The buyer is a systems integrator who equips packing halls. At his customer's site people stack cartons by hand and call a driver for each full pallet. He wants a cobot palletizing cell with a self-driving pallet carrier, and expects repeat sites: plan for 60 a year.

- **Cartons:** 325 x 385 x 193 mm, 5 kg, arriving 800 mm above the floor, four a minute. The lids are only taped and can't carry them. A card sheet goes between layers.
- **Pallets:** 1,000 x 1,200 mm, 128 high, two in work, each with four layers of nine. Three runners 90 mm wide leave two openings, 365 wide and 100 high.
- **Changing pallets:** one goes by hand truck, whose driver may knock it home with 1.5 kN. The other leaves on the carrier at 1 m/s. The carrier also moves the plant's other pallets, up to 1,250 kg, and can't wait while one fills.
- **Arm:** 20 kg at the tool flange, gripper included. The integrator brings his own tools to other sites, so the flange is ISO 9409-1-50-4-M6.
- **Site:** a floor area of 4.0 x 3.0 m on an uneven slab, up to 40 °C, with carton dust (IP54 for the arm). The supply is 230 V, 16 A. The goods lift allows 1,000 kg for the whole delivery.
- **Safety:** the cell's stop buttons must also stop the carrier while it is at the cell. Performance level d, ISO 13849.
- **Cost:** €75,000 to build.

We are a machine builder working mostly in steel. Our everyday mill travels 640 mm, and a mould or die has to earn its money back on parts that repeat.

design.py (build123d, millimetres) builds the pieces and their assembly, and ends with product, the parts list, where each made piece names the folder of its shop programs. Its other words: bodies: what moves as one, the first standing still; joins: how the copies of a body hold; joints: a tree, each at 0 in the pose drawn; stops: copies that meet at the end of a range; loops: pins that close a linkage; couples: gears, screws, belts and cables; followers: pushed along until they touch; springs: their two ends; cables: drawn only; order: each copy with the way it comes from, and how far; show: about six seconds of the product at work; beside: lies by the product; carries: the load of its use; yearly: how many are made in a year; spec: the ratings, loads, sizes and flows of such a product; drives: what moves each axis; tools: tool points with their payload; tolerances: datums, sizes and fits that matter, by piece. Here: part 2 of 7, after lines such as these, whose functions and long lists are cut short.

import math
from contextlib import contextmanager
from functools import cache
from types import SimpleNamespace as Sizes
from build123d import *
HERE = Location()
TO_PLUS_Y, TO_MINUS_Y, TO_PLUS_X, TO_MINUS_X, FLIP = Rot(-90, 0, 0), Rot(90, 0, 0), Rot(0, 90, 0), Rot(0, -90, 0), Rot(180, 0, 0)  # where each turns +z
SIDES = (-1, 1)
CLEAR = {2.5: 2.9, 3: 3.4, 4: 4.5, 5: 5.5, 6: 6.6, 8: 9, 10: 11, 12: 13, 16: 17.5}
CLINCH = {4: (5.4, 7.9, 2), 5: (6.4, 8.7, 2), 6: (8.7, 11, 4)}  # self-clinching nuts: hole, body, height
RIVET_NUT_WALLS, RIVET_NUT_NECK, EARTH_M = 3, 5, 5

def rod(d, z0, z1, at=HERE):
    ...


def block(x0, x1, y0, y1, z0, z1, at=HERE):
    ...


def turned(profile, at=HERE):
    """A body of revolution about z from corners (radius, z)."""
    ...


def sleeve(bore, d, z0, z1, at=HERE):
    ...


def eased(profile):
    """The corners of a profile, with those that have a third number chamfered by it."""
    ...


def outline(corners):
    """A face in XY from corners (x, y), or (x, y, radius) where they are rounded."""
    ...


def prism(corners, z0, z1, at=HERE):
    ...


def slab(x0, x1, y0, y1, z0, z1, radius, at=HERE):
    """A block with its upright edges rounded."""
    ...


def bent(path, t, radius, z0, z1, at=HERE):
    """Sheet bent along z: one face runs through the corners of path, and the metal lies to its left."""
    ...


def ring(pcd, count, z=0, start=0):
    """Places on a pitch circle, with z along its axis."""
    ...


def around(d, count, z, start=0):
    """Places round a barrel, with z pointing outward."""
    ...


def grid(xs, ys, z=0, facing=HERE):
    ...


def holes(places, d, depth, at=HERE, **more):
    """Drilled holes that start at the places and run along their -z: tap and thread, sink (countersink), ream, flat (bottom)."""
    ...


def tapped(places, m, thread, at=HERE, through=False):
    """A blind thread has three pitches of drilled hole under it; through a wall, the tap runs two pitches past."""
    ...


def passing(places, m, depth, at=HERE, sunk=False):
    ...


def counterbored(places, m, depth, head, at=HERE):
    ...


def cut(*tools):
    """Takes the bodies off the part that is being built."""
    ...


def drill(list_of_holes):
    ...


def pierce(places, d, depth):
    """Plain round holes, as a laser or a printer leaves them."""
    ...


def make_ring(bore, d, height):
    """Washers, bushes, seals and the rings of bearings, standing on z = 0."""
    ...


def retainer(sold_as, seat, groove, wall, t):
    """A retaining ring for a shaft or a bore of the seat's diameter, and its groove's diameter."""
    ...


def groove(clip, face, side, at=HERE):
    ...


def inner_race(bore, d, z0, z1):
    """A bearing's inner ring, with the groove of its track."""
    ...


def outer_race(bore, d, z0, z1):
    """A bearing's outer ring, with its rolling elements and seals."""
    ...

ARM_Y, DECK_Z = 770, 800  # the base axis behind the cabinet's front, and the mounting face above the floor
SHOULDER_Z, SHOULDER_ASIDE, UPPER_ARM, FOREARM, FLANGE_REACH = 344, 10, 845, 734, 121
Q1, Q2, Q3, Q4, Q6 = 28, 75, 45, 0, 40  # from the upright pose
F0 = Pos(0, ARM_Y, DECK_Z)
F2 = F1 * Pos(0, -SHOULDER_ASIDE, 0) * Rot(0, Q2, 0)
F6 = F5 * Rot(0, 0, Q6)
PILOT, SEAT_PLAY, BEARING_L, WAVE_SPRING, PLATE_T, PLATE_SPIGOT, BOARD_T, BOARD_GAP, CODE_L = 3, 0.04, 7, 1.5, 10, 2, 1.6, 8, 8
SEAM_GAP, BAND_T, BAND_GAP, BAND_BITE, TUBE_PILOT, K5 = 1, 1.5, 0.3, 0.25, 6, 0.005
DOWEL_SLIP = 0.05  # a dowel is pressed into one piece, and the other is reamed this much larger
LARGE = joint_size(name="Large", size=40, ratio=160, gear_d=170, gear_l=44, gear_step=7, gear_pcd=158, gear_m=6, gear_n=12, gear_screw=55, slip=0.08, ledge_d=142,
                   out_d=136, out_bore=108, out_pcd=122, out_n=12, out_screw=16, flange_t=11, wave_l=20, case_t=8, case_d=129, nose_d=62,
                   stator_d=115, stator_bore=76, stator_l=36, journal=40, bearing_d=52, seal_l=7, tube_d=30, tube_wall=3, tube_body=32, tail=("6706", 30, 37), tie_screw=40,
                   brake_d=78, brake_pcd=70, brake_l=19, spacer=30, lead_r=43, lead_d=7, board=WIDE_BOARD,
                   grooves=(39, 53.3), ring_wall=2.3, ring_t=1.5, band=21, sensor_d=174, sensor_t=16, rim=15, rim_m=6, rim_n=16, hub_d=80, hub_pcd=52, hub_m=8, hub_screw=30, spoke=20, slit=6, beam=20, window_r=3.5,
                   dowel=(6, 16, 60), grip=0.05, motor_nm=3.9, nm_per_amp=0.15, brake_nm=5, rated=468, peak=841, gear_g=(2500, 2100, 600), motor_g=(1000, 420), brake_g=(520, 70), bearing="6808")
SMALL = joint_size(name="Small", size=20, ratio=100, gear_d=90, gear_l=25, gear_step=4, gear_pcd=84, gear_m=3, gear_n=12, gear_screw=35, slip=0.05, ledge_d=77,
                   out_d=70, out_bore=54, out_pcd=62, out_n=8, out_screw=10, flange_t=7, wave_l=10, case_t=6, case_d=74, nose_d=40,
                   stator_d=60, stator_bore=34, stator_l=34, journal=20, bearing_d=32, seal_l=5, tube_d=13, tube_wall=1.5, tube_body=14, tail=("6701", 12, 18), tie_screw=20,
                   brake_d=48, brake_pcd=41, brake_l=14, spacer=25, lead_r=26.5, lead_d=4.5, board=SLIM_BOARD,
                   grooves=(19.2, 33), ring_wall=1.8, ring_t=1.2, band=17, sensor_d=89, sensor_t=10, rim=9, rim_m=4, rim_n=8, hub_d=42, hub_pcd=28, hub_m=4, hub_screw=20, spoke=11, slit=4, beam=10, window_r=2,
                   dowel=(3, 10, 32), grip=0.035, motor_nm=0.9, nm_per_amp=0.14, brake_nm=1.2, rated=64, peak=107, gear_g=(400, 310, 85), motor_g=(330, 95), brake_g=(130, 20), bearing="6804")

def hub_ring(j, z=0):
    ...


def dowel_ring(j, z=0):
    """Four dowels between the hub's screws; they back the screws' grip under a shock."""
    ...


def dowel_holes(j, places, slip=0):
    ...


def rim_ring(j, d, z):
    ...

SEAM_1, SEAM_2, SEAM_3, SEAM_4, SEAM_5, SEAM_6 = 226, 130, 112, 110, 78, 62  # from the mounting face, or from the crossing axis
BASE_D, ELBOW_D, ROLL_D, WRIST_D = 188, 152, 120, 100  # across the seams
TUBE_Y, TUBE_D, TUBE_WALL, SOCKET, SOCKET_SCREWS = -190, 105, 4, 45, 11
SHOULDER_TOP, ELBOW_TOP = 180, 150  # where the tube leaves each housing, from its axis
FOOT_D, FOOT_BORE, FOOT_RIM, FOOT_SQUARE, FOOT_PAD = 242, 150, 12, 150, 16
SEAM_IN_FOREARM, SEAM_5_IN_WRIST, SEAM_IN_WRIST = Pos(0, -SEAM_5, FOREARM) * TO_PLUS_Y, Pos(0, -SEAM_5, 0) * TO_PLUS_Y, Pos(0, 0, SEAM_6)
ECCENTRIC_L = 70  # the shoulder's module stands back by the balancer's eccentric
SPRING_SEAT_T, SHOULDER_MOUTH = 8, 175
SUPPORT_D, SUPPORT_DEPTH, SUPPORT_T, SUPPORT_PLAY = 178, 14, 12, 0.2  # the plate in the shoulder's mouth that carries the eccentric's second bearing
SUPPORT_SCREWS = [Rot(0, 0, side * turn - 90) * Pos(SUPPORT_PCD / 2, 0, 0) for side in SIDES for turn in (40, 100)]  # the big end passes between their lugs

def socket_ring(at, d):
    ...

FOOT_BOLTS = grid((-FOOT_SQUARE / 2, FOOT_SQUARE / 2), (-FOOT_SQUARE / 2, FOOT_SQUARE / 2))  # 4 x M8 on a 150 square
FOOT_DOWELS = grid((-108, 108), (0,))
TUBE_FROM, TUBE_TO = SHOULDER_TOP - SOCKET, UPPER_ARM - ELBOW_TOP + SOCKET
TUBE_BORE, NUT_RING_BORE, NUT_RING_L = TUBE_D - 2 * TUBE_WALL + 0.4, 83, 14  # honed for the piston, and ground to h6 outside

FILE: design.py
TUBE_MOUTHS = (Pos(0, 0, SHOULDER_TOP), Pos(0, 0, UPPER_ARM - ELBOW_TOP) * FLIP)


def upper_tube_holes():
    return passing([at for mouth in TUBE_MOUTHS for at in socket_ring(mouth, TUBE_D)], 5, TUBE_WALL)


@cache
def make_upper_tube():
    with BuildPart() as part:
        add(sleeve(TUBE_BORE, TUBE_D, TUBE_FROM, TUBE_TO))
        drill(upper_tube_holes())
    return part.part


TOOL_D, TOOL_PILOT, TOOL_PCD, TOOL_BOSS = WRIST_D - 2 * BAND_T, 31.5, 50, 63  # ISO 9409-1-50-4-M6
TOOL_FLAT, TOOL_FLAT_Z = 46.5, 84
TOOL_SOCKET = Pos(0, 0, 94) * TO_PLUS_X * Pos(0, 0, TOOL_FLAT)
LED_Z, LED_WALL = 78.3, 7  # under the light ring
TOOL_FLOOR, TOOL_CONVERTER, CONVERTER_EAR, CONVERTER_SCREWS = 105, (26, 32, 12), 2, grid((0,), (-20, 20))
TOOL_SUPPLY = Pos(0, 0, TOOL_FLOOR) * FLIP


def tool_flange_profile():
    top, seat, r = SEAM_6 + SEAM_GAP, (SMALL.sensor_d + SEAT_PLAY) / 2, TOOL_D / 2
    return [(0, TOOL_FLOOR), (seat - 3, TOOL_FLOOR), (seat - 3, top + SMALL.rim_l), (seat, top + SMALL.rim_l), (seat, top, 0.5), (r, top, 0.3), (r, 113, 3), (TOOL_BOSS / 2, 113),
            (TOOL_BOSS / 2, FLANGE_REACH, 0.5), (TOOL_PILOT / 2 + 0.01, FLANGE_REACH, 0.5), (TOOL_PILOT / 2 + 0.01, FLANGE_REACH - 6), (0, FLANGE_REACH - 6)]


def tool_flange_holes():
    return (passing(rim_ring(SMALL, TOOL_D, SEAM_GAP + SMALL.rim_z), SMALL.rim_m, 5, SEAM_IN_WRIST, sunk=True) + tapped(ring(TOOL_PCD, 4, FLANGE_REACH, 45), 6, 10)
            + holes([Pos(TOOL_PCD / 2, 0, FLANGE_REACH)], 6, 7, ream=True) + tapped([TOOL_SOCKET], 10, 5, through=True) + holes(around(TOOL_D, 4, LED_Z), 3, LED_WALL + 0.5)
            + tapped(CONVERTER_SCREWS, 3, 5.5, TOOL_SUPPLY))


@cache
def make_tool_flange():
    with BuildPart() as part:
        add(turned(eased(tool_flange_profile())))
        cut(block(TOOL_FLAT, TOOL_D, -20, 20, TOOL_FLAT_Z, FLANGE_REACH))
        drill(tool_flange_holes())
    return part.part


@cache
def make_tool_converter():
    """Potted; its base plate stands on z = 0, and gives its heat to the flange."""
    w, length, h = TOOL_CONVERTER
    with BuildPart() as part:
        add([slab(-w / 2, w / 2, -length / 2, length / 2, 0, h, 2), slab(-w / 2, w / 2, -length / 2 - 8, length / 2 + 8, 0, CONVERTER_EAR, 3)])
        pierce([at * Pos(0, 0, CONVERTER_EAR) for at in CONVERTER_SCREWS], CLEAR[3], CONVERTER_EAR)
    return part.part


@cache
def make_ring_led():
    with BuildPart() as part:
        add(turned(eased([(0, -1), (1.9, -1), (1.9, 0), (1.48, 0), (1.48, 5.3, 0.8), (0, 5.3)])))
    return part.part


@cache
def make_tool_socket():
    with BuildPart() as part:
        add(turned([(0, -7), (5, -7), (5, 0), (6.5, 0), (6.5, 3), (4, 3), (4, 11), (2.6, 11), (2.6, 5), (0, 5)]))
    return part.part


# ================================================================ arm: shoulder balancer
# An eccentric on the turret's side of the shoulder pulls a rod, and the rod a piston down onto a spring, as the upper arm leans.
# The eccentric runs between the gear's crossed roller bearing and a second bearing in the housing's mouth, so that the spring's pull tilts neither.
THROW, ECCENTRIC_D, ECCENTRIC_FACE, RACE_D, RACE_L, BIG_END_D, BIG_END_T, BIG_END_BOSS = 18, 100, 15.5, 125, 13, 140, 20, 100  # round a ball bearing 6820
COLLARS, BIG_END_LIP, BIG_END_LIP_D = ((108, ECCENTRIC_FACE + 1.5), (113, ECCENTRIC_FACE + 4.5)), 1.5, 119  # the collar's two steps: diameter, and where each ends
SUPPORT_JOURNAL, SUPPORT_RACE_D, SUPPORT_RACE_L, SUPPORT_Z = 70, 100, 16, ECCENTRIC_L - 19  # a ball bearing 6914, and its shoulder
JOURNAL_RING = retainer(f"spiral retaining ring for a {ECCENTRIC_D} shaft", ECCENTRIC_D, 98, 4.5, 1.2)
BIG_END_RING = retainer(f"spiral retaining ring for a {RACE_D} bore", RACE_D, 127.5, 5, 1.2)
NECK_RING = retainer(f"spiral retaining ring for a {SUPPORT_JOURNAL} shaft", SUPPORT_JOURNAL, 68.2, 4, 1.2)
SPRING_D, SPRING_WIRE, SPRING_COILS, SPRING_FREE, ROD_L, STUD_L, STUD_IN = 72, 13, 14, 330, 423, 420, 20
CONDUIT_D, CONDUIT_WALL, CONDUIT_R, ECCENTRIC_NECK = 10, 0.5, 43, 75  # the harness passes spring and piston in a fixed tube
BALL_R, BALL_TOP, BALL_SEAT_D, BALL_SEAT_Z = 18.5, -8, 35, -21  # spherical thrust bearing GE 12 AX, from the centre of its sphere
PIVOT_X, PIVOT_Z = -THROW * math.sin(math.radians(Q2)), THROW * math.cos(math.radians(Q2))  # the eccentric's centre, seen from the upper arm
ROD_TILT = math.degrees(math.asin(-PIVOT_X / ROD_L))
BALL_Z = PIVOT_Z + ROD_L * math.cos(math.radians(ROD_TILT))
PISTON_DROP, PISTON_L, SPRING_SPIGOT = 29, 19, SPRING_D - 2 * SPRING_WIRE - 1
SPRING_L = round(BALL_Z - PISTON_DROP - TUBE_FROM, 2)
ROD_FRAME = F2 * Pos(PIVOT_X, TUBE_Y, PIVOT_Z) * Rot(0, ROD_TILT, 0)
ECCENTRIC_AXIS = Pos(0, -THROW, 0)


def eccentric_holes():
    return (passing(hub_ring(LARGE, ECCENTRIC_L), LARGE.hub_m, ECCENTRIC_L) + holes([Pos(0, 0, ECCENTRIC_L + TUBE_PILOT)], 24, ECCENTRIC_L + TUBE_PILOT + 0.5)
            + dowel_holes(LARGE, dowel_ring(LARGE, ECCENTRIC_L)) + dowel_holes(LARGE, [at * FLIP for at in dowel_ring(LARGE)], DOWEL_SLIP))


@cache
def make_eccentric():
    """Connecting piece between the shoulder's output flange and its sensor; its throw points along -y."""
    with BuildPart() as part:
        add(rod(ECCENTRIC_D + 0.02, 0, ECCENTRIC_FACE, ECCENTRIC_AXIS))
        add([rod(COLLARS[0][0], ECCENTRIC_FACE, COLLARS[0][1], ECCENTRIC_AXIS), rod(COLLARS[1][0], COLLARS[0][1], COLLARS[1][1], ECCENTRIC_AXIS)])
        add(rod(ECCENTRIC_NECK, COLLARS[1][1], SUPPORT_Z))
        add(rod(SUPPORT_JOURNAL + 0.02, SUPPORT_Z, ECCENTRIC_L))
        add(rod(LARGE.tube_d, ECCENTRIC_L, ECCENTRIC_L + TUBE_PILOT))
        cut(rod(LARGE.tube_d + 0.06, 0, TUBE_PILOT + 1))
        cut(groove(JOURNAL_RING, ECCENTRIC_FACE - RACE_L, -1, ECCENTRIC_AXIS), groove(NECK_RING, SUPPORT_Z + SUPPORT_RACE_L, 1))
        drill(eccentric_holes())
    return part.part


def support_profile():
    """From the shoulder's seam; the outer ring floats in the bore, since the gear's bearing locates the joint."""
    bore, hub, r, top = SUPPORT_RACE_D / 2 + 0.01, SUPPORT_RACE_D / 2 + 8, (SUPPORT_D - SUPPORT_PLAY) / 2, SUPPORT_T - SUPPORT_DEPTH
    return [(bore, top, 0.5), (r, top, 0.5), (r, -SUPPORT_DEPTH, 0.5), (hub, -SUPPORT_DEPTH), (hub, top - SUPPORT_RACE_L, 0.5), (bore, top - SUPPORT_RACE_L, 0.5)]


SUPPORT_HOLES = counterbored(SUPPORT_SCREWS, 5, SUPPORT_T, 5.5, Pos(0, 0, SUPPORT_T - SUPPORT_DEPTH))


@cache
def make_support_plate():
    """Its bearing centres it, and retaining compound then fills the play at its rim."""
    with BuildPart() as part:
        add(turned(eased(support_profile())))
        drill(SUPPORT_HOLES)
    return part.part


@cache
def make_support_inner_ring():
    return inner_race(SUPPORT_JOURNAL, SUPPORT_JOURNAL + 12, 0, SUPPORT_RACE_L)


@cache
def make_support_outer_ring():
    return outer_race(SUPPORT_JOURNAL + 12, SUPPORT_RACE_D, 0, SUPPORT_RACE_L)


@cache
def big_end_outline():
    with BuildSketch() as sketch:
        Circle(BIG_END_D / 2)
        Rectangle(30, BIG_END_BOSS, align=(Align.CENTER, Align.MIN))
        fillet([v for v in sketch.vertices() if 0 < v.Y < BIG_END_BOSS - 1], 12)
    return sketch.sketch


BIG_END_BORE, BIG_END_ZS = RACE_D + 0.02, (-RACE_L / 2 - BIG_END_LIP, BIG_END_T - RACE_L / 2 - BIG_END_LIP)  # H7: the load stands still on the outer ring
BIG_END_THREAD = tapped([Pos(0, BIG_END_BOSS, 0) * TO_PLUS_Y], 12, STUD_IN + 3)


@cache
def make_big_end():
    """The bearing's middle is at z = 0, between a lip on the gear's side and a retaining ring."""
    with BuildPart() as part:
        extrude(big_end_outline().moved(Pos(0, 0, BIG_END_ZS[0])), amount=BIG_END_T)
        cut(rod(BIG_END_LIP_D, *BIG_END_ZS))
        cut(rod(BIG_END_BORE, -RACE_L / 2, BIG_END_ZS[1]))
        cut(groove(BIG_END_RING, RACE_L / 2, 1))
        drill(BIG_END_THREAD)
    return part.part


SPRING_SEAT = [(20.5, 8), (SPRING_SPIGOT / 2, 8, 0.5), (SPRING_SPIGOT / 2, 0), (TUBE_D / 2 - 0.1, 0), (TUBE_D / 2 - 0.1, -SPRING_SEAT_T, 0.5), (20.5, -SPRING_SEAT_T)]
GUIDE_TAPE_W, GUIDE_TAPE_T = 15, 1.5
PISTON_R = TUBE_BORE / 2 - 0.08 - GUIDE_TAPE_T  # under the tape; no steel touches the bore
PISTON = [(BALL_SEAT_D / 2 - 0.01, PISTON_L, 0.5), (PISTON_R + 1, PISTON_L, 0.5), (PISTON_R + 1, GUIDE_TAPE_W), (PISTON_R, GUIDE_TAPE_W), (PISTON_R, 0, 0.3), (SPRING_SPIGOT / 2, 0), (SPRING_SPIGOT / 2, -8, 1),
          (10, -8), (10, PISTON_DROP + BALL_SEAT_Z), (BALL_SEAT_D / 2 - 0.01, PISTON_DROP + BALL_SEAT_Z)]
CONDUIT_SEAT, CONDUIT_WAY = CONDUIT_D + 0.1, CONDUIT_D + 1.5  # the notches that hold the conduit, and the piston's
CONDUIT_ZS = (TUBE_FROM - SPRING_SEAT_T, UPPER_ARM - ELBOW_TOP + SOCKET_SCREWS + NUT_RING_L)
NUT_RING_R = TUBE_BORE / 2 - 0.02
NUT_RING = [(NUT_RING_BORE / 2, NUT_RING_L / 2), (NUT_RING_R, NUT_RING_L / 2, 0.5), (NUT_RING_R, -NUT_RING_L / 2, 0.5), (NUT_RING_BORE / 2, -NUT_RING_L / 2)]
NUT_RING_HOLES = tapped(socket_ring(Pos(0, 0, SOCKET_SCREWS), 2 * NUT_RING_R), 5, NUT_RING_R - NUT_RING_BORE / 2, through=True)


@cache
def conduit_notch(width):
    with BuildSketch(mode=Mode.PRIVATE) as notch:
        with Locations((0, -CONDUIT_R - 10)):
            SlotOverall(20 + width, width, rotation=90)
    return notch.face()


def notched(profile, width):
    """A turned disc, with a notch for the conduit."""
    notch = conduit_notch(width)
    with BuildPart() as part:
        add(turned(eased(profile)))
        extrude(notch, amount=30, both=True, mode=Mode.SUBTRACT)
    return part.part


@cache
def make_spring_seat():
    return notched(SPRING_SEAT, CONDUIT_SEAT)


@cache
def make_piston():
    return notched(PISTON, CONDUIT_WAY)


@cache
def make_guide_tape():
    under, over = PISTON_R + 0.02, PISTON_R + 0.02 + GUIDE_TAPE_T
    return notched([(under, 0), (over, 0), (over, GUIDE_TAPE_W), (under, GUIDE_TAPE_W)], CONDUIT_WAY)


@cache
def make_nut_ring():
    """It backs the tube's wall at a socket's screws, which spread it; the conduit passes through its gap."""
    with BuildPart() as part:
        add(notched(NUT_RING, CONDUIT_SEAT))
        drill(NUT_RING_HOLES)
    return part.part


@cache
def make_conduit():
    with BuildPart() as part:
        add(sleeve(CONDUIT_D - 2 * CONDUIT_WALL, CONDUIT_D, *CONDUIT_ZS))
    return part.part


@cache
def make_ball_seat():
    with BuildPart() as part:
        add(sleeve(19.5, BALL_SEAT_D, BALL_SEAT_Z, BALL_SEAT_Z + 9))
        Sphere(BALL_R + 0.02, mode=Mode.SUBTRACT)
    return part.part


@cache
def make_ball():
    with BuildPart() as part:
        Sphere(BALL_R)
        add(sleeve(12.1, 32, BALL_TOP - 9.4, BALL_TOP), mode=Mode.INTERSECT)
    return part.part


@cache
def make_eccentric_inner_ring():
    return inner_race(ECCENTRIC_D, (ECCENTRIC_D + RACE_D) / 2, -RACE_L / 2, RACE_L / 2)


@cache
def make_eccentric_outer_ring():
    return outer_race((ECCENTRIC_D + RACE_D) / 2, RACE_D, -RACE_L / 2, RACE_L / 2)


@cache
def make_pull_rod():
    with BuildPart() as part:
        add(rod(12, -STUD_L, 0))
    return part.part


@cache
def make_balancer_spring():
    """98 N/mm; it pulls with 7 kN, or 126 N m, when the upper arm lies level."""
    return make_ring(SPRING_D - 2 * SPRING_WIRE, SPRING_D, SPRING_L)


# ================================================================ side clamp; z = 0 is the tool flange, and the fixed finger is at -y
GRIP = F6 * Pos(0, 0, FLANGE_REACH) * Rot(0, 180, 0)
CARTON = (325, 385, 193)

ADAPTER_L, BRIDGE_T, CLAMP_INNER, CLAMP_END, CLAMP_T, CLAMP_BOTTOM, ARCH_END, ARCH_TOP = 22, 10, 52, 205, 4, -100, -54, -17
SCREW_Z, GUIDE_X, GUIDE_D, END_T, MOTOR_BLOCK_Y, MOTOR_BLOCK_T, CARRIAGE_L, LEAD = -78, 36, 16, 12, -124, 10, 40, 4
SLEEVE_D, SLEEVE_L, BUSH_D, BUSH_L, NUT_D, NUT_Z, NUT_L, THRUST_D, THRUST_L = 22, 100, 18, 15, 22, 4, 35, 22, 7
FINGER_W, FINGER_T, FINGER_TIP, FINGER_TOP, FINGER_SHOULDER, FINGER_LEG, PAD_T, PAD_BITE = 150, 6, -290, -78, -112, 85, 3, 0.5  # the pads are drawn into the carton
CARTON_TOP, CARTON_Y = -126, PAD_T - PAD_BITE - CLAMP_END + CARTON[1] / 2  # the cups pass over the neighbouring cartons
JAW_Y = CARTON_Y + CARTON[1] / 2 + PAD_T - PAD_BITE  # the moving finger's inner face
CARRIAGE_Y = JAW_Y - FINGER_LEG
ADAPTER = [(0, 5), (TOOL_PILOT / 2 - 0.01, 5, 0.5), (TOOL_PILOT / 2 - 0.01, 0), (TOOL_BOSS / 2, 0, 0.5), (TOOL_BOSS / 2, -ADAPTER_L, 0.5), (0, -ADAPTER_L)]
ADAPTER_DOWEL = Pos(-TOOL_PCD / 2, 0, 0)
ADAPTER_HOLES = passing(ring(TOOL_PCD, 4, 0, 45), 6, ADAPTER_L) + holes([ADAPTER_DOWEL], 6, 7, ream=True)
BLOCK_SCREWS = (-62, -93)  # heights of the screws that hold the cross blocks between the side plates
BLOCK_YS = (END_T / 2 - CLAMP_END, MOTOR_BLOCK_Y + MOTOR_BLOCK_T / 2, CLAMP_END - END_T / 2)
BRIDGE_SCREWS, PUMP_SCREWS = [(y, -ADAPTER_L - BRIDGE_T / 2) for y in (-25, 25)], [(y, -46) for y in (55, 85)]
SIDE_SCREWS = [(y, z) for y in BLOCK_YS for z in BLOCK_SCREWS]
HOOD_SCREWS, FINGER_SCREWS = grid((-20, 20), (-64,)), grid((-27, -10, 10, 27), (-94,))
ACROSS = Location(Plane(origin=(0, 0, 0), x_dir=(0, 1, 0), z_dir=(1, 0, 0)))  # a sheet that stands along y: its x is y, its y is z


@cache
def make_tool_adapter():
    with BuildPart() as part:
        add(turned(eased(ADAPTER)))
        drill(ADAPTER_HOLES)
    return part.part


def edge_screws(half, ys, z):
    """Places on the two edges x = -half and +half of a block."""
    return [Pos(side * half, y, z) * (TO_PLUS_X if side > 0 else TO_MINUS_X) for side in SIDES for y in ys]


BRIDGE = [(x * CLAMP_INNER, y * 36, 2) for x, y in ((-1, -1), (1, -1), (1, 1), (-1, 1))]
BRIDGE_HOLES = passing(ring(TOOL_PCD, 4, BRIDGE_T, 45), 6, BRIDGE_T) + tapped(edge_screws(CLAMP_INNER, (-25, 25), BRIDGE_T / 2), 5, 9.5)


@cache
def make_clamp_bridge():
    with BuildPart() as part:
        extrude(outline(BRIDGE), BRIDGE_T, dir=(0, 0, 1))
        drill(BRIDGE_HOLES)
    return part.part


@cache
def make_clamp_side():
    with BuildPart() as part:
        with BuildSketch():
            with BuildLine():
                ThreePointArc((-CLAMP_END, ARCH_END), (0, ARCH_TOP), (CLAMP_END, ARCH_END))
                Polyline((CLAMP_END, ARCH_END), (CLAMP_END, CLAMP_BOTTOM), (-CLAMP_END, CLAMP_BOTTOM), (-CLAMP_END, ARCH_END))
            make_face()
            with Locations(*SIDE_SCREWS, *BRIDGE_SCREWS):
                Circle(CLEAR[5] / 2, mode=Mode.SUBTRACT)
            with Locations(*PUMP_SCREWS):
                Circle(CLEAR[4] / 2, mode=Mode.SUBTRACT)
        extrude(amount=CLAMP_T)
    return part.part


# The cross blocks lie in XY, with the clamp's z as their y.
CROSS_BLOCK = [(x * CLAMP_INNER, z, 2) for x, z in ((-1, CLAMP_BOTTOM), (1, CLAMP_BOTTOM), (1, ARCH_END - 2), (-1, ARCH_END - 2))]
GUIDES, SCREW_AXIS, MOTOR_SCREWS = grid((-GUIDE_X, GUIDE_X), (SCREW_Z,)), Pos(0, SCREW_Z, 0), ring(28, 4, 0, 45)
END_BLOCK_HOLES = (holes([at * FLIP for at in GUIDES], GUIDE_D, 7, ream=True) + holes([SCREW_AXIS * FLIP], 16, THRUST_L + 1, flat=True) + tapped(HOOD_SCREWS + FINGER_SCREWS, 4, END_T, Pos(0, 0, END_T), through=True)
                   + tapped(edge_screws(CLAMP_INNER, BLOCK_SCREWS, END_T / 2), 5, 9.5))
MOTOR_BLOCK_HOLES = (holes(GUIDES, SLEEVE_D + 2, MOTOR_BLOCK_T + 0.5, Pos(0, 0, MOTOR_BLOCK_T)) + holes([SCREW_AXIS], 16, MOTOR_BLOCK_T + 1, Pos(0, 0, MOTOR_BLOCK_T), ream=True)
                     + counterbored(MOTOR_SCREWS, 3, MOTOR_BLOCK_T, 4, SCREW_AXIS * Pos(0, 0, MOTOR_BLOCK_T)) + tapped(edge_screws(CLAMP_INNER, BLOCK_SCREWS, MOTOR_BLOCK_T / 2), 5, 9.5))
CARRIAGE = [(x * (CLAMP_INNER - 2), z, 4) for x, z in ((-1, CLAMP_BOTTOM - 1), (1, CLAMP_BOTTOM - 1), (1, -62), (-1, -62))]
CARRIAGE_SCREWS = [(x, y) for x in (-20, 20) for y in (8, CARRIAGE_L - 8)]
NUT_DOG = Pos(0, NUT_D / 2 + 6, NUT_L / 2) * TO_PLUS_Y  # the top of the screw whose point stands in the nut's keyway, seen from the nut
CARRIAGE_HOLES = (holes(GUIDES, SLEEVE_D, CARRIAGE_L + 1, Pos(0, 0, CARRIAGE_L), ream=True) + holes([SCREW_AXIS], 13, CARRIAGE_L + 0.5, Pos(0, 0, CARRIAGE_L))
                  + tapped([Pos(x, CLAMP_BOTTOM - 1, y) * TO_MINUS_Y for x, y in CARRIAGE_SCREWS], 5, 11.5) + tapped([Pos(0, -62, NUT_Z + NUT_L / 2) * TO_PLUS_Y], 5, 5, through=True))
THRUST_SEAT, NUT_SEAT = THRUST_D - 0.02, NUT_D + 0.6  # the nut floats, so that the guides alone bear the finger's moment


def drilled_block(corners, t, its_holes, seat=None):
    with BuildPart() as part:
        extrude(outline(corners), t, dir=(0, 0, 1))
        if seat:
            cut(seat)
        drill(its_holes)
    return part.part


@cache
def make_clamp_end():
    return drilled_block(CROSS_BLOCK, END_T, END_BLOCK_HOLES, rod(THRUST_SEAT, -1, THRUST_L, SCREW_AXIS))


@cache
def make_motor_block():
    return drilled_block(CROSS_BLOCK, MOTOR_BLOCK_T, MOTOR_BLOCK_HOLES)


@cache
def make_carriage():
    return drilled_block(CARRIAGE, CARRIAGE_L, CARRIAGE_HOLES, rod(NUT_SEAT, NUT_Z, CARRIAGE_L + 1, SCREW_AXIS))


GUIDE_HALF, GUIDE_BORE, GUIDE_PLAY = CLAMP_END - END_T + 6.5, 10, 0.05


SLEEVE_BORE = GUIDE_D + 1
SLEEVE_HOLES = holes([FLIP, Pos(0, 0, SLEEVE_L)], BUSH_D, BUSH_L + 1, ream=True)


@cache
def make_guide_sleeve():
    """It sets a rod's two bushes far enough apart for the finger's 130 of offset, and passes through the motor block."""
    with BuildPart() as part:
        add(sleeve(SLEEVE_BORE, SLEEVE_D - GUIDE_PLAY, 0, SLEEVE_L))
        drill(SLEEVE_HOLES)
    return part.part


@cache
def make_guide_rod():
    """Hollow, hardened and ground; the rated 52 N m bend the pair by 0.2."""
    with BuildPart() as part:
        add(sleeve(GUIDE_BORE, GUIDE_D - GUIDE_PLAY, -GUIDE_HALF, GUIDE_HALF))
    return part.part


@cache
def make_lead_nut():
    with BuildPart() as part:
        add(sleeve(12.1, NUT_D, 0, NUT_L))
        pierce([NUT_DOG], 4, 8)
    return part.part


@cache
def make_clamp_motor():
    """Its face is at z = 0."""
    with BuildPart() as part:
        add(turned([(0, -66), (18, -66), (18, 0), (7.98, 0), (7.98, 2), (3.03, 2), (3.03, -20), (0, -20)]))
        pierce(MOTOR_SCREWS, 3, 6)
    return part.part


SHAFT_FLAT, SCREW_L = 2.5, CLAMP_END - END_T - MOTOR_BLOCK_Y
SET_SCREW = Pos(0, -6, 13) * TO_MINUS_Y


@cache
def make_clamp_motor_shaft():
    with BuildPart() as part:
        add(rod(6, -19.5, 15.5))
        cut(block(-4, 4, -4, -SHAFT_FLAT, 4, 16))
    return part.part


@cache
def make_lead_screw():
    """A socket for the motor's shaft at one end; at the other a shoulder, which puts the clamping force into the thrust bearing."""
    with BuildPart() as part:
        add(turned([(3.01, 3), (6, 3), (6, SCREW_L), (4.003, SCREW_L), (4.003, SCREW_L + THRUST_L), (0, SCREW_L + THRUST_L), (0, 16), (3.01, 16)]))
        pierce([SET_SCREW], 3, 3.5)
    return part.part


@cache
def make_thrust_inner_ring():
    return inner_race(8, 13, 0, THRUST_L)


@cache
def make_thrust_outer_ring():
    return outer_race(13, THRUST_D, 0, THRUST_L)


FINGER_WINDOW = (-33, 33, FINGER_TIP + 48, FINGER_TIP + 96, 5)


def finger_openings():
    """The window, the slots above and below it and the two rows of holes, seen from outside."""
    opening = window(*FINGER_WINDOW)
    with BuildSketch() as sketch:
        add(opening)
        with Locations(*[(side * 18, FINGER_TIP + z) for side in SIDES for z in (13, 36, 108)]):
            SlotOverall(28, 7)
        with Locations((0, FINGER_TIP + 82)):
            with GridLocations(112, 25, 2, 6):
                Circle(3.25)
    return sketch.sketch


@cache
def make_fixed_finger():
    half, openings = FINGER_W / 2, finger_openings()
    with BuildPart() as part:
        with BuildSketch():
            add(outline([(-half, FINGER_TIP, 8), (half, FINGER_TIP, 8), (half, FINGER_SHOULDER, 10), (56, FINGER_TOP, 4), (-56, FINGER_TOP, 4), (-half, FINGER_SHOULDER, 10)]))
            add(openings, mode=Mode.SUBTRACT)
            with Locations(*FINGER_SCREWS):
                Circle(CLEAR[4] / 2, mode=Mode.SUBTRACT)
        extrude(amount=FINGER_T, dir=(0, 0, 1))
    return part.part


MOVING_FINGER_SCREWS = [Pos(x, CARRIAGE_Y + y, CLAMP_BOTTOM - 1 - FINGER_T) * FLIP for x, y in CARRIAGE_SCREWS]


@cache
def make_moving_finger():
    top, openings = CLAMP_BOTTOM - 1 - FINGER_T, finger_openings()
    with BuildPart() as part:
        add(bent([(CARRIAGE_Y, top), (JAW_Y, top), (JAW_Y, FINGER_TIP)], FINGER_T, 9, -FINGER_W / 2, FINGER_W / 2, ACROSS))
        fillet(part.edges().filter_by(Axis.Y).group_by(Axis.Z)[0] + part.edges().filter_by(Axis.Z).group_by(Axis.Y)[0], 8)
        extrude(openings.moved(Pos(0, JAW_Y, 0) * TO_MINUS_Y), 10, both=True, mode=Mode.SUBTRACT)
        pierce(MOVING_FINGER_SCREWS, CLEAR[5], FINGER_T)
    return part.part


@cache
def make_finger_pad():
    opening = window(*FINGER_WINDOW)
    with BuildPart() as part:
        with BuildSketch():
            with Locations((0, FINGER_TIP + 82)):
                RectangleRounded(FINGER_W - 6, 156, 6)
            add(opening, mode=Mode.SUBTRACT)
        extrude(amount=PAD_T)
    return part.part


HOOD_LAMP = Pos(0, -CLAMP_END - 4, -62) * TO_MINUS_Y


@cache
def make_clamp_hood():
    """One half of the arched top, with the skirt that covers an end."""
    half = CLAMP_INNER + CLAMP_T + 2
    with BuildPart() as part:
        with BuildSketch(Plane.YZ):
            with BuildLine():
                ThreePointArc((-CLAMP_END, ARCH_END + 0.1), (0, ARCH_TOP + 0.1), (CLAMP_END, ARCH_END + 0.1))
                Line((CLAMP_END, ARCH_END + 0.1), (CLAMP_END + 4, ARCH_END + 4))
                ThreePointArc((CLAMP_END + 4, ARCH_END + 4), (0, ARCH_TOP + 5), (-CLAMP_END - 4, ARCH_END + 4))
                Polyline((-CLAMP_END - 4, ARCH_END + 4), (-CLAMP_END - 4, FINGER_TOP + 1), (-CLAMP_END, FINGER_TOP + 1), (-CLAMP_END, ARCH_END + 0.1))
            make_face()
        extrude(amount=half, both=True)
        fillet([e for e in part.edges().filter_by(GeomType.CIRCLE) if e.bounding_box().max.Z > ARCH_TOP + 4], 3)
        cut(block(-100, 100, -0.3, 300, -100, 0), rod(TOOL_BOSS + 1, -40, 0), rod(8, -60, 0, Pos(42, -60, 0)), rod(8, -70, 0, Pos(0, -175, 0)))
        pierce([Pos(0, -CLAMP_END - 4, 0) * TO_MINUS_Y * at for at in HOOD_SCREWS], CLEAR[4], 4)
    return part.part


@cache
def make_clamp_lamp():
    with BuildPart() as part:
        add(slab(-13, 13, -8, 8, 0, 3, 6))
    return part.part


# Slip-sheet cups: a manifold in front of the fixed finger, and four tubes.
MANIFOLD_HALF, MANIFOLD_T, AIR_ZS, CUP_REACH, CUP_BEND, CUP_BEND_R, FITTING_L = 38, 20, (-85, -103), 175, 35, 40, 20
MANIFOLD = [(-MANIFOLD_HALF, -111, 2), (MANIFOLD_HALF, -111, 2), (MANIFOLD_HALF, FINGER_TOP + 0.5, 2), (-MANIFOLD_HALF, FINGER_TOP + 0.5, 2)]
AIR_PORTS, AIR_INLET = edge_screws(MANIFOLD_HALF, AIR_ZS, MANIFOLD_T / 2), Pos(0, FINGER_TOP + 0.5, MANIFOLD_T / 2) * TO_PLUS_Y
MANIFOLD_HOLES = (passing(FINGER_SCREWS, 4, MANIFOLD_T, Pos(0, 0, MANIFOLD_T)) + [Sizes(**{**vars(h), "depth": MANIFOLD_HALF + 1}) for h in tapped(AIR_PORTS, 8, 9)]
                  + [Sizes(**{**vars(h), "depth": 24}) for h in tapped([AIR_INLET], 3, 3.5)])
CUP_TUBE_D, CUP_TUBE_FROM = 8, MANIFOLD_HALF + FITTING_L - 12
STRAIGHT_TUBE, BENT_TUBE = CUP_REACH - CUP_TUBE_FROM, (30, 100)
BENT_TUBE_END = Pos(CUP_BEND_R, 0, BENT_TUBE[0]) * Rot(0, CUP_BEND, 0) * Pos(-CUP_BEND_R, 0, BENT_TUBE[1])


@cache
def make_manifold():
    return drilled_block(MANIFOLD, MANIFOLD_T, MANIFOLD_HOLES)


@cache
def make_air_fitting():
    with BuildPart() as part:
        add(turned([(1.75, -7), (4, -7), (4, 0), (7, 0), (7, FITTING_L - 3), (6, FITTING_L), (3.96, FITTING_L), (3.96, FITTING_L - 12), (1.75, FITTING_L - 12)]))
    return part.part


@cache
def make_air_nipple():
    with BuildPart() as part:
        add(turned([(0.8, -3), (1.5, -3), (1.5, 0), (3, 0), (3, 3), (1.5, 3), (1.8, 7), (1.3, 9), (0.8, 9)]))
    return part.part


@cache
def make_bent_cup_tube():
    with BuildPart() as part:
        with BuildLine(Plane.XZ) as path:
            first = Line((0, 0), (0, BENT_TUBE[0]))
            bend = JernArc(first @ 1, (0, 1), CUP_BEND_R, -CUP_BEND)
            PolarLine(bend @ 1, BENT_TUBE[1], 90 - CUP_BEND)
        with BuildSketch():
            Circle(CUP_TUBE_D / 2)
            Circle(CUP_TUBE_D / 2 - 1, mode=Mode.SUBTRACT)
        sweep(path=path.line)
    return part.part


@cache
def make_suction_cup():
    """Its elbow takes the tube from -z, and the cup opens toward +y."""
    with BuildPart() as part:
        add(rod(13, -10, 12))
        add(turned([(0, 0), (5, 0), (5, 14), (9, 17), (17, 26), (16, 27), (7, 19), (0, 19)], Pos(0, 0, 5) * TO_PLUS_Y))
        cut(rod(7.75, -10, 0), rod(4, 0, 7), rod(3, 0, 20, Pos(0, 0, 5) * TO_PLUS_Y))
    return part.part


@cache
def make_air_unit():
    """The vacuum pump and its valve have the same case; it stands on z = 0."""
    with BuildPart() as part:
        add(slab(-24, 24, -10, 10, 0, 34, 4))
        pierce(grid((-15, 15), (0,), 0, FLIP), 4, 8)
    return part.part


# ================================================================ pedestal; y = 0 is its front
PLATE_HALF, CABINET_L, TRANSFER_T, PLATE_Z, CABINET_HALF, SHEET_T, SHEET_R = 425, 1580, 12.7, 105, 232, 2, 6
POST, POST_WALL, POST_X, BAND_Z, DOOR_HALF, COLUMN, COLUMN_WALL, ARM_PLATE_T, ARM_PLATE_HALF = 40, 3, 210, 680, 150, 200, 6, 20, 130
POST_Y, DECK_TOP = SHEET_T + POST / 2, DECK_Z + SHEET_T
FRAME_PLAY, SLOT_L = 3, 12  # what the covers leave for the welded frame's error; their rivet nuts' holes are drilled after welding
PANEL_MID, DECK_HALF = (PLATE_Z + BAND_Z) / 2, CABINET_HALF + FRAME_PLAY
RAIL_ZS, PANEL_ZS, BAND_SCREW_Z = (PLATE_Z + POST / 2, BAND_Z), (PANEL_MID - 150, PANEL_MID + 150), 738
DOOR_SCREW_X, BAND_LOW_X = 120, 60
DOOR_SCREWS = [(side * DOOR_SCREW_X, z) for side in SIDES for z in (RAIL_ZS[0] + 8, RAIL_ZS[1] - 8)]
BAND_SCREWS = [*((x, BAND_Z + 8) for x in (-BAND_LOW_X, BAND_LOW_X)), *((x, BAND_SCREW_Z) for x in (-POST_X, POST_X))]
BUTTON_XS, BUTTON_Z, KNOBS, PANEL_HOLE = (-170, -57, 57, 170), 734, grid((-146, 146), (88,)), 22.3  # 22 mm panel devices
DECK_SCREW_YS = (-690, -230, 230, 690)
FEET = grid((-405, 405), (25, CABINET_L / 2, CABINET_L - 25))
FLOOR_ANCHORS, FLOOR_ANCHOR_HOLE = grid((-345, 345), (22, CABINET_L - 22)), 16  # M12 studs, set in resin through the plate, beside its corner feet
LOCATOR, LOCATOR_Y, LOCATOR_FROM, LOCATOR_L, LOCATOR_WALL, LOCATOR_SCREWS = 80, 1465, 237, 1460, 9, (50, 150)
LOCATOR_DOWELS, LOCATOR_DOWEL_D, LOCATOR_DOWEL_L, LOCATOR_DOWEL_SEAT, CROSS_RAIL_Y = (20, 170), 12, 24, 10, 130  # a knock of 1.5 kN on the back stop puts 12 kN on a dowel
LOCATOR_DOWEL_SLIP = 0.2  # rail and base plate are drilled in separate jigs
RAIL_FOOT_TOP = PLATE_Z + 20  # a rail's thread begins where the base plate's ends, so the feet there are longer
CONTROLLER_Y, CONTROLLER_SCREWS, BACK_PANEL_Y, BACK_PANEL_SCREWS = 1245, grid((-160, 160), (-200, 200)), 330, grid((-140, 140), (25,))
STATION_X, PALLET_X, PALLET_Y, RUNNER_W, LEFT_STATION_Y, RIGHT_STATION_Y = 1030, 500, 600, 90, 680, 660  # the pallets' middles at their stops; the farthest carton of the first layer then takes 1,563 of the wrist's 1,579
STOP_PLATE, STOP_SCREWS, STOP_T, GUSSET_T = Pos(-PLATE_HALF, 1330, PLATE_Z), grid((18,), (-55, 55)), 6, 8
BACK_STOP_X, BACK_STOP_T, BACK_STOP_SCREWS = STATION_X + PALLET_X - RUNNER_W / 2 - LOCATOR_FROM, 8, grid((-25, 25), (0,))  # along the locator, behind the pallet's outer block
MIDDLE = Pos(0, CABINET_L / 2, 0)
BOTH_ENDS = [MIDDLE * Rot(0, 0, turn) * MIDDLE.inverse() for turn in (0, 180)]  # the front, and the front turned to the back
FRONT_FACE = TO_MINUS_Y  # a sheet that faces the viewer: its y is z
# Each panel's own earth stud, on its outer face, and the frame's earth screw
SIDE_EARTH, DOOR_EARTH, BAND_EARTH, DECK_EARTH, FRAME_EARTH = Pos(CABINET_HALF, 0, PANEL_MID) * TO_PLUS_X, Pos(-110, 420), Pos(0, 770), Pos(-150, 560), Pos(120, 240)
TRANSFER_HOLES = (tapped(FEET, 16, TRANSFER_T, through=True) + tapped(CONTROLLER_SCREWS, 6, TRANSFER_T, Pos(0, CONTROLLER_Y, 0), True) + tapped(BACK_PANEL_SCREWS, 6, TRANSFER_T, Pos(0, BACK_PANEL_Y, 0), True)
                  + tapped([Pos(side * (LOCATOR_FROM + x), LOCATOR_Y, 0) for side in SIDES for x in LOCATOR_SCREWS], 8, TRANSFER_T, through=True)
                  + tapped(STOP_SCREWS, 6, TRANSFER_T, STOP_PLATE * Pos(0, 0, -PLATE_Z), True) + tapped([FRAME_EARTH], EARTH_M, TRANSFER_T, through=True))
TRANSFER_DOWEL_HOLES = holes([Pos(side * (LOCATOR_FROM + x), LOCATOR_Y, 0) for side in SIDES for x in LOCATOR_DOWELS], LOCATOR_DOWEL_D, LOCATOR_DOWEL_SEAT + 0.5, ream=True)  # only the drill's point breaks through


def box_tube(w, h, wall, length, its_holes=()):
    """Hollow section along z, from -length / 2 to length / 2."""
    with BuildPart() as part:
        with BuildSketch():
            RectangleRounded(w, h, 2 * wall)
            RectangleRounded(w - 2 * wall, h - 2 * wall, wall, mode=Mode.SUBTRACT)
        extrude(amount=length / 2, both=True)
        drill(its_holes)
    return part.part


def flat(corners, t, its_holes=(), openings=()):
    """A cut plate from z = -t to 0."""
    with BuildPart() as part:
        extrude(outline(corners), t, dir=(0, 0, -1))
        for opening in openings:
            extrude(opening, t + 1, both=True, mode=Mode.SUBTRACT)
        drill(its_holes)
    return part.part


def rectangle(x0, x1, y0, y1, radius=0):
    return [(x, y, radius)[:3 if radius else 2] for x, y in ((x0, y0), (x1, y0), (x1, y1), (x0, y1))]


def circles(d, places):
    return [Face(Wire.make_circle(d / 2)).moved(at if isinstance(at, Location) else Pos(*at)) for at in places]


def window(x0, x1, y0, y1, radius):
    return outline(rectangle(x0, x1, y0, y1, radius))


def slot(d, length, t, at):
    """A cut slot along x, through a sheet whose outer face is at z = 0."""
    with BuildSketch(Plane.XY.offset(0.5), mode=Mode.PRIVATE) as outline:
        SlotOverall(length, d)
    return Solid.extrude(outline.sketch.face(), (0, 0, -t - 1)).moved(at)


def nut_holes(spots, half, facing, m, wall):
    """Holes for rivet nuts in one wall of a hollow section: spots are (x, z)."""
    return holes([Pos(x, 0, z) * facing * Pos(0, 0, half) for x, z in spots], m + RIVET_NUT_WALLS, wall + 0.5, sink=m + RIVET_NUT_WALLS + 1.5)


# Hollow sections: width, height, wall, length, holes.
POST_L, POST_MID = DECK_Z - POST - PLATE_Z, (DECK_Z - POST + PLATE_Z) / 2
SECTIONS = {
    "Base rail": (60, 40, 3, 1260, []),
    "Base cross rail": (60, 40, 3, 700, holes([Pos(CABINET_L - LOCATOR_Y - CROSS_RAIL_Y, 20, side * (LOCATOR_FROM + LOCATOR_DOWELS[0])) * TO_PLUS_Y for side in SIDES], LOCATOR_DOWEL_D, 3.5)),  # the dowels' drill runs out here
    "Column": (COLUMN, COLUMN, COLUMN_WALL, DECK_Z - ARM_PLATE_T - PLATE_Z, []),
    "Post": (POST, POST, POST_WALL, POST_L, nut_holes([(0, BAND_SCREW_Z - POST_MID)], POST / 2, TO_MINUS_Y, 6, POST_WALL)
             + [h for facing in (TO_PLUS_X, TO_MINUS_X) for h in nut_holes([(0, z - POST_MID) for z in PANEL_ZS], POST / 2, facing, 6, POST_WALL)]),
    "Top rail": (POST, POST, POST_WALL, CABINET_L - 2 * SHEET_T, nut_holes([(0, y) for y in DECK_SCREW_YS], POST / 2, TO_MINUS_Y, 6, POST_WALL)),
    "Cabinet cross rail": (POST, POST, POST_WALL, 2 * POST_X - POST, nut_holes([(z, side * x) for side in SIDES for z, x in ((8, DOOR_SCREW_X), (-8, BAND_LOW_X))], POST / 2, TO_MINUS_Y, 6, POST_WALL)),
}


@cache
def make_section(name):
    return box_tube(*SECTIONS[name])


@cache
def make_transfer_plate():
    """With four holes for the M12 floor anchors that pull it down on its feet; they are set on site, and left out."""
    return flat(rectangle(-PLATE_HALF, PLATE_HALF, 0, CABINET_L, 8), TRANSFER_T, TRANSFER_HOLES + TRANSFER_DOWEL_HOLES,
                circles(13, [(s * x, y) for s in SIDES for x, y in ((405, 130), (285, 22))]) + circles(FLOOR_ANCHOR_HOLE, FLOOR_ANCHORS))


ARM_PLATE_HOLES = tapped(FOOT_BOLTS, 8, ARM_PLATE_T, through=True) + holes(FOOT_DOWELS, 6, 9, ream=True)


@cache
def make_arm_plate():
    return flat(rectangle(-ARM_PLATE_HALF, ARM_PLATE_HALF, -ARM_PLATE_HALF, ARM_PLATE_HALF, 15), ARM_PLATE_T, ARM_PLATE_HOLES, circles(60, [HERE]))


@cache
def make_gusset():
    return flat([(0, 0), (110, 0), (110, 20), (20, 320), (0, 320)], GUSSET_T)


@cache
def make_pallet_stop():
    """Its notch, with a lead-in, takes the left pallet's inner rear corner."""
    x, y = PLATE_HALF + PALLET_X - STATION_X, LEFT_STATION_Y + PALLET_Y - STOP_PLATE.position.Y
    return flat([(36, -80, 10), (36, 80, 10), (x - 80, 80, 10), (x - 80, y, 5), (x, y), (x, y - 12), (x + 12, -80, 5)], STOP_T, openings=circles(CLEAR[6], STOP_SCREWS))


@cache
def make_back_stop():
    return flat(rectangle(-RUNNER_W / 2, RUNNER_W / 2, -30, LOCATOR_Y - LEFT_STATION_Y - PALLET_Y, 8), BACK_STOP_T, openings=circles(CLEAR[8], BACK_STOP_SCREWS))


@cache
def make_levelling_foot(top=PLATE_Z + 10):
    with BuildPart() as part:
        add(turned([(0, 0), (23, 0), (23, 9), (12, 20), (8, 22), (8, top), (0, top)]))
    return part.part


@cache
def make_side_panel():
    """The right one, about the cabinet's middle; turned over, it is the left one. It folds round the front post only, and ends short of the rear door."""
    y, z0, z1 = CABINET_L / 2, PLATE_Z + 1, BAND_Z - 1
    with BuildPart() as part:
        add(bent([(DOOR_HALF + 1, -y), (CABINET_HALF, -y), (CABINET_HALF, y - SHEET_T - FRAME_PLAY)], SHEET_T, SHEET_R, z0, z1))
        cut(*[slot(CLEAR[6], SLOT_L, SHEET_T, at * Rot(0, 0, 90)) for at in SIDE_PANEL_SCREWS])
        pierce([SIDE_EARTH], EARTH_M, SHEET_T)
    return part.part


SIDE_PANEL_SCREWS = [Pos(CABINET_HALF, end * (CABINET_L / 2 - POST_Y), z) * TO_PLUS_X for end in SIDES for z in PANEL_ZS]
DOOR, REAR_DOOR = (rectangle(-half, half, PLATE_Z + 1, BAND_Z - 1, 2) for half in (DOOR_HALF - 1, CABINET_HALF))
BAND = [(-DECK_HALF, BAND_Z + 1), (DECK_HALF, BAND_Z + 1), (DECK_HALF, DECK_TOP, 8), (-DECK_HALF, DECK_TOP, 8)]
FAN_Z, FAN_SCREWS, GLANDS, TRANSMITTER = 580, grid((-52.5, 52.5), (-52.5, 52.5)), [(-80, 190), (0, 190), (80, 190)], (-120, 600)


@cache
def make_front_door():
    return flat(DOOR, SHEET_T, openings=circles(CLEAR[6], DOOR_SCREWS) + circles(EARTH_M, [DOOR_EARTH]))


@cache
def make_rear_door():
    """With the fan's grille, the air's way in, three cable glands and the stop link's transmitter."""
    slots = [window(-45, 45, z - 3, z + 3, 2.9) for z in range(FAN_Z - 42, FAN_Z + 43, 12)] + [window(-100, 100, z - 3, z + 3, 2.9) for z in range(260, 333, 12)]
    return flat(REAR_DOOR, SHEET_T, openings=[*circles(CLEAR[6], DOOR_SCREWS), *circles(CLEAR[4], [Pos(0, FAN_Z) * at for at in FAN_SCREWS]), *circles(PANEL_HOLE, [*GLANDS, TRANSMITTER]),
                                              *circles(EARTH_M, [DOOR_EARTH]), *slots])


@cache
def make_button_band():
    return flat(BAND, SHEET_T, openings=circles(CLEAR[6], BAND_SCREWS) + circles(PANEL_HOLE, [(x, BUTTON_Z) for x in BUTTON_XS]) + circles(EARTH_M, [BAND_EARTH]))


@cache
def make_rear_band():
    return flat(BAND, SHEET_T, openings=circles(CLEAR[6], BAND_SCREWS) + circles(EARTH_M, [BAND_EARTH]))


SCREEN_TILT, STAND_Y, STAND_SLOPE, STAND_BACK, STAND_HALF, STAND_T, SCREEN = 34, 168, 262, 440, 100, 3, (330, 240, 40)
STAND_SCREWS = grid((-75, 75), (STAND_Y - 22, STAND_BACK + 25))
STAND_FACE = Pos(0, STAND_Y, DECK_TOP) * Rot(SCREEN_TILT, 0, 0) * Pos(0, 22 + SCREEN[1] / 2, STAND_T)
VESA = grid((-50, 50), (-50, 50), 0, FLIP)  # VESA 100
REST_L, REST_T, REST_SCREWS = 50, 2, grid((-11, 11), (-9,))  # two angles under the screen's lower edge
RESTS, REST_SECTION = [STAND_FACE * Pos(side * 78, -SCREEN[1] / 2, 0) for side in SIDES], [(0, 0), (0, 30), (-REST_T, 30), (-REST_T, REST_T), (-15, REST_T), (-15, 0)]
REST_HOLES = passing(REST_SCREWS, 4, REST_T, Pos(0, 0, REST_T))
HARNESS_HOLE, SCREEN_HOLE = (0, ARM_Y + 290), (0, 340)
DECK_SCREWS = grid((-POST_X, POST_X), [CABINET_L / 2 + y for y in DECK_SCREW_YS], DECK_TOP)


@cache
def make_deck():
    """It lies on the top rails; its skirts hang clear of the frame, and its rear end of the band."""
    x = DECK_HALF
    with BuildPart() as part:
        add(bent([(x, BAND_Z + 1), (x, DECK_TOP), (-x, DECK_TOP), (-x, BAND_Z + 1)], SHEET_T, SHEET_R, SHEET_T + FRAME_PLAY - CABINET_L, -SHEET_T - 0.5, FRONT_FACE))
        top = Pos(0, 0, DECK_TOP)
        cut(rod(FOOT_D + 14, -1, SHEET_T + 1, F0))
        pierce([top * at for at in (*KNOBS, Pos(*HARNESS_HOLE), Pos(*SCREEN_HOLE))], PANEL_HOLE, SHEET_T)
        pierce([top * at for at in STAND_SCREWS], CLINCH[5][0], SHEET_T)
        pierce([top * DECK_EARTH], EARTH_M, SHEET_T)
        cut(*[slot(CLEAR[6], SLOT_L, SHEET_T, at * Rot(0, 0, 90)) for at in DECK_SCREWS])
    return part.part


@cache
def make_screen_stand():
    ridge = (STAND_Y + STAND_SLOPE * math.cos(math.radians(SCREEN_TILT)), DECK_TOP + STAND_SLOPE * math.sin(math.radians(SCREEN_TILT)))
    with BuildPart() as part:
        add(bent([(STAND_Y - 38, DECK_TOP), (STAND_Y, DECK_TOP), ridge, (STAND_BACK, DECK_TOP), (STAND_BACK + 40, DECK_TOP)], STAND_T, 4, -STAND_HALF, STAND_HALF, ACROSS))
        pierce([Pos(0, 0, DECK_TOP + STAND_T) * at for at in STAND_SCREWS], CLEAR[5], STAND_T)
        pierce([STAND_FACE * at * FLIP for at in VESA], CLEAR[4], STAND_T)
        pierce([STAND_FACE], 30, STAND_T)
        pierce([at * spot for at in RESTS for spot in REST_SCREWS], CLINCH[4][0], STAND_T)
    return part.part


@cache
def make_screen_rest():
    with BuildPart() as part:
        add(prism(REST_SECTION, -REST_L / 2, REST_L / 2, ACROSS))
        drill(REST_HOLES)
    return part.part


SCREEN_GLASS, SCREEN_STOP = (-152, 152, -98, 62), Pos(126, 89, SCREEN[2])


@cache
def make_screen():
    w, h, t = SCREEN
    with BuildPart() as part:
        add(slab(-w / 2, w / 2, -h / 2, h / 2, 0, t, 22))
        fillet(part.edges().group_by(Axis.Z)[-1], 5)
        cut(slab(*SCREEN_GLASS, t - 2, t + 1, 5), rod(22, -34, 0, SCREEN_STOP))
        pierce(VESA, 4, 9)
    return part.part


@cache
def make_screen_glass():
    with BuildPart() as part:
        add(slab(*(edge - math.copysign(1.2, edge) for edge in SCREEN_GLASS), SCREEN[2] - 2, SCREEN[2], 4))  # with room all round, on a bed of adhesive
    return part.part


def panel_device(head, length=32):
    """The head stands on the panel at z = 0; the M22 body reaches behind it."""
    with BuildPart() as part:
        add(turned([(0, -length), (11, -length), (11, 0), *head, (0, head[-1][1])]))
    return part.part


@cache
def make_button():
    return panel_device([(19, 0), (19, 6), (16.5, 9), (15, 9), (15, 11), (12, 12.5)])


@cache
def make_stop_button():
    return panel_device([(14, 0), (14, 8), (9, 9), (9, 12), (18, 13), (18, 19), (13, 24)])


@cache
def make_knob():
    return panel_device([(14, 0), (14, 8), (23, 8), (23, 24), (20, 28)])


@cache
def make_rotary_switch():
    return panel_device([(19, 0), (19, 6), (15, 8), (15, 26), (12, 30)])


@cache
def make_small_button():
    return panel_device([(14, 0), (14, 4), (11, 5), (11, 7), (9, 8)])


@cache
def make_key_switch():
    with BuildPart() as part:
        add(panel_device([(14, 0), (14, 4), (11, 5), (11, 10)]))
        cut(block(-1, 1, -5, 5, 4, 11))
    return part.part


@cache
def make_puck():
    """The case of the stop link's radios, with their aerial under the dome."""
    return panel_device([(20, 0), (20, 12), (17, 18), (10, 21)])


@cache
def make_sounder():
    with BuildPart() as part:
        add(panel_device([(20, 0), (20, 14), (18, 16)]))
        pierce(ring(20, 6, 16), 4, 3)
    return part.part


KNOB_BEZEL = [(11.2, 0), (38, 0), (38, 4), (30, 14), (25, 14), (25, 3), (11.2, 3)]


@cache
def make_knob_bezel():
    with BuildPart() as part:
        add(turned(KNOB_BEZEL))
    return part.part


@cache
def make_cable_gland():
    with BuildPart() as part:
        add(turned([(6.5, -10), (11, -10), (11, 0), (14, 0), (14, 5), (12, 5), (12, 18), (9, 24), (6.5, 24)]))
    return part.part


def case(w, length, h, feet=(), foot=3, clear=CLEAR[6]):
    """A bought box that stands on z = 0, on a flange with holes at its feet."""
    with BuildPart() as part:
        add(slab(-w / 2, w / 2, -length / 2, length / 2, 0, h, 6))
        if feet:
            x = max(at.position.X for at in feet) + 10
            add(slab(-x, x, -length / 2, length / 2, 0, foot, 6))
            pierce([at * Pos(0, 0, foot) for at in feet], clear, foot)
    return part.part


@cache
def make_controller():
    return case(287, 490, 390, CONTROLLER_SCREWS)


@cache
def make_fan():
    with BuildPart() as part:
        add(slab(-60, 60, -60, 60, -25, 0, 6))
        cut(sleeve(40, 114, -22, 1))
        cut(*[block(22, 40, 4, 40, -26, 0, at) for at in ring(0, 4)])
        pierce(FAN_SCREWS, 4, 25)
    return part.part


DIN_ZS, DIN_SCREWS, PANEL_T = (300, 480), (-160, 160), 3
DIN_NUTS, PANEL_EARTH = [Pos(x, PANEL_T, z - PLATE_Z) * TO_PLUS_Y for x in DIN_SCREWS for z in DIN_ZS], Pos(120, PANEL_T, 100) * TO_PLUS_Y
# On the rails: what it is sold as, width, height, depth, grams, rail, x.
DIN_GEAR = {"Breaker": ("circuit breaker 2 poles C16", 36, 85, 70, 230, 1, -120), "Power supply": ("power supply 230 V to 24 V 10 A", 63, 125, 113, 1000, 1, -50),
            "Safety relay": ("safety relay, two channels, 24 V, with monitored reset, and instant and delayed contacts", 23, 100, 115, 190, 1, 15), "Contactor": ("safety contactor pair 24 V coil 25 A", 90, 85, 95, 700, 1, 90),
            "Cell computer": ("fanless DIN rail computer 24 V 30 W", 60, 150, 130, 1200, 0, -100), "Terminals": ("terminal block row, 20 ways with earth", 130, 55, 45, 300, 0, 40),
            "Roller contactor": ("safety contact block 24 V, two force-guided relays in series, 6 A", 23, 100, 85, 150, 0, -48)}

@cache
def make_back_panel():
    with BuildPart() as part:
        add(bent([(0, 500), (0, 0), (45, 0)], PANEL_T, 3, -180, 180, ACROSS))
        pierce([at * Pos(0, 0, PANEL_T) for at in BACK_PANEL_SCREWS], CLEAR[6], PANEL_T)
        pierce(DIN_NUTS, CLINCH[5][0], PANEL_T)
        pierce([PANEL_EARTH], EARTH_M, PANEL_T)
    return part.part


@cache
def make_din_rail():
    """EN 60715, 35 x 7.5."""
    half = [(13.5, 0), (13.5, 6.5), (17.5, 6.5), (17.5, 7.5), (12.5, 7.5), (12.5, 1)]
    with BuildPart() as part:
        add(prism(half + [(-y, z) for y, z in reversed(half)], -175, 175, ACROSS))
        pierce(grid(DIN_SCREWS, (0,), 1), CLEAR[5], 1)
    return part.part


@cache
def make_din_device(name):
    """It snaps onto the rail with a sprung hook."""
    _, w, h, depth, *_ = DIN_GEAR[name]
    with BuildPart() as part:
        add(block(-w / 2, w / 2, -h / 2, h / 2, 4, 0.7 * depth))
        add(block(-w / 2, w / 2, -h / 4, h / 4, 4, depth))
        cut(block(-w, w, -17.5, 17.5, 6.5, 7.5), block(-w, w, -16.9, 16.9, 0, 7), block(-w, w, -17.5, -16, 7, 26), block(-w, w, -21, -19, 0, 26))
    return part.part


def locator_section():
    """80 x 80 with two grooves in each face, and its hollow."""
    h = LOCATOR / 2
    side = [(-h, -h), *(p for x in (-20, 20) for p in ((x - 4, -h), (x - 4, 5 - h), (x + 4, 5 - h), (x + 4, -h)))]
    rim = [p for k in range(4) for p in ([(x, y), (-y, x), (-x, -y), (y, -x)][k] for x, y in side)]
    return rim, rectangle(LOCATOR_WALL - h, h - LOCATOR_WALL, LOCATOR_WALL - h, h - LOCATOR_WALL)


LOCATOR_END = LOCATOR_L - 30
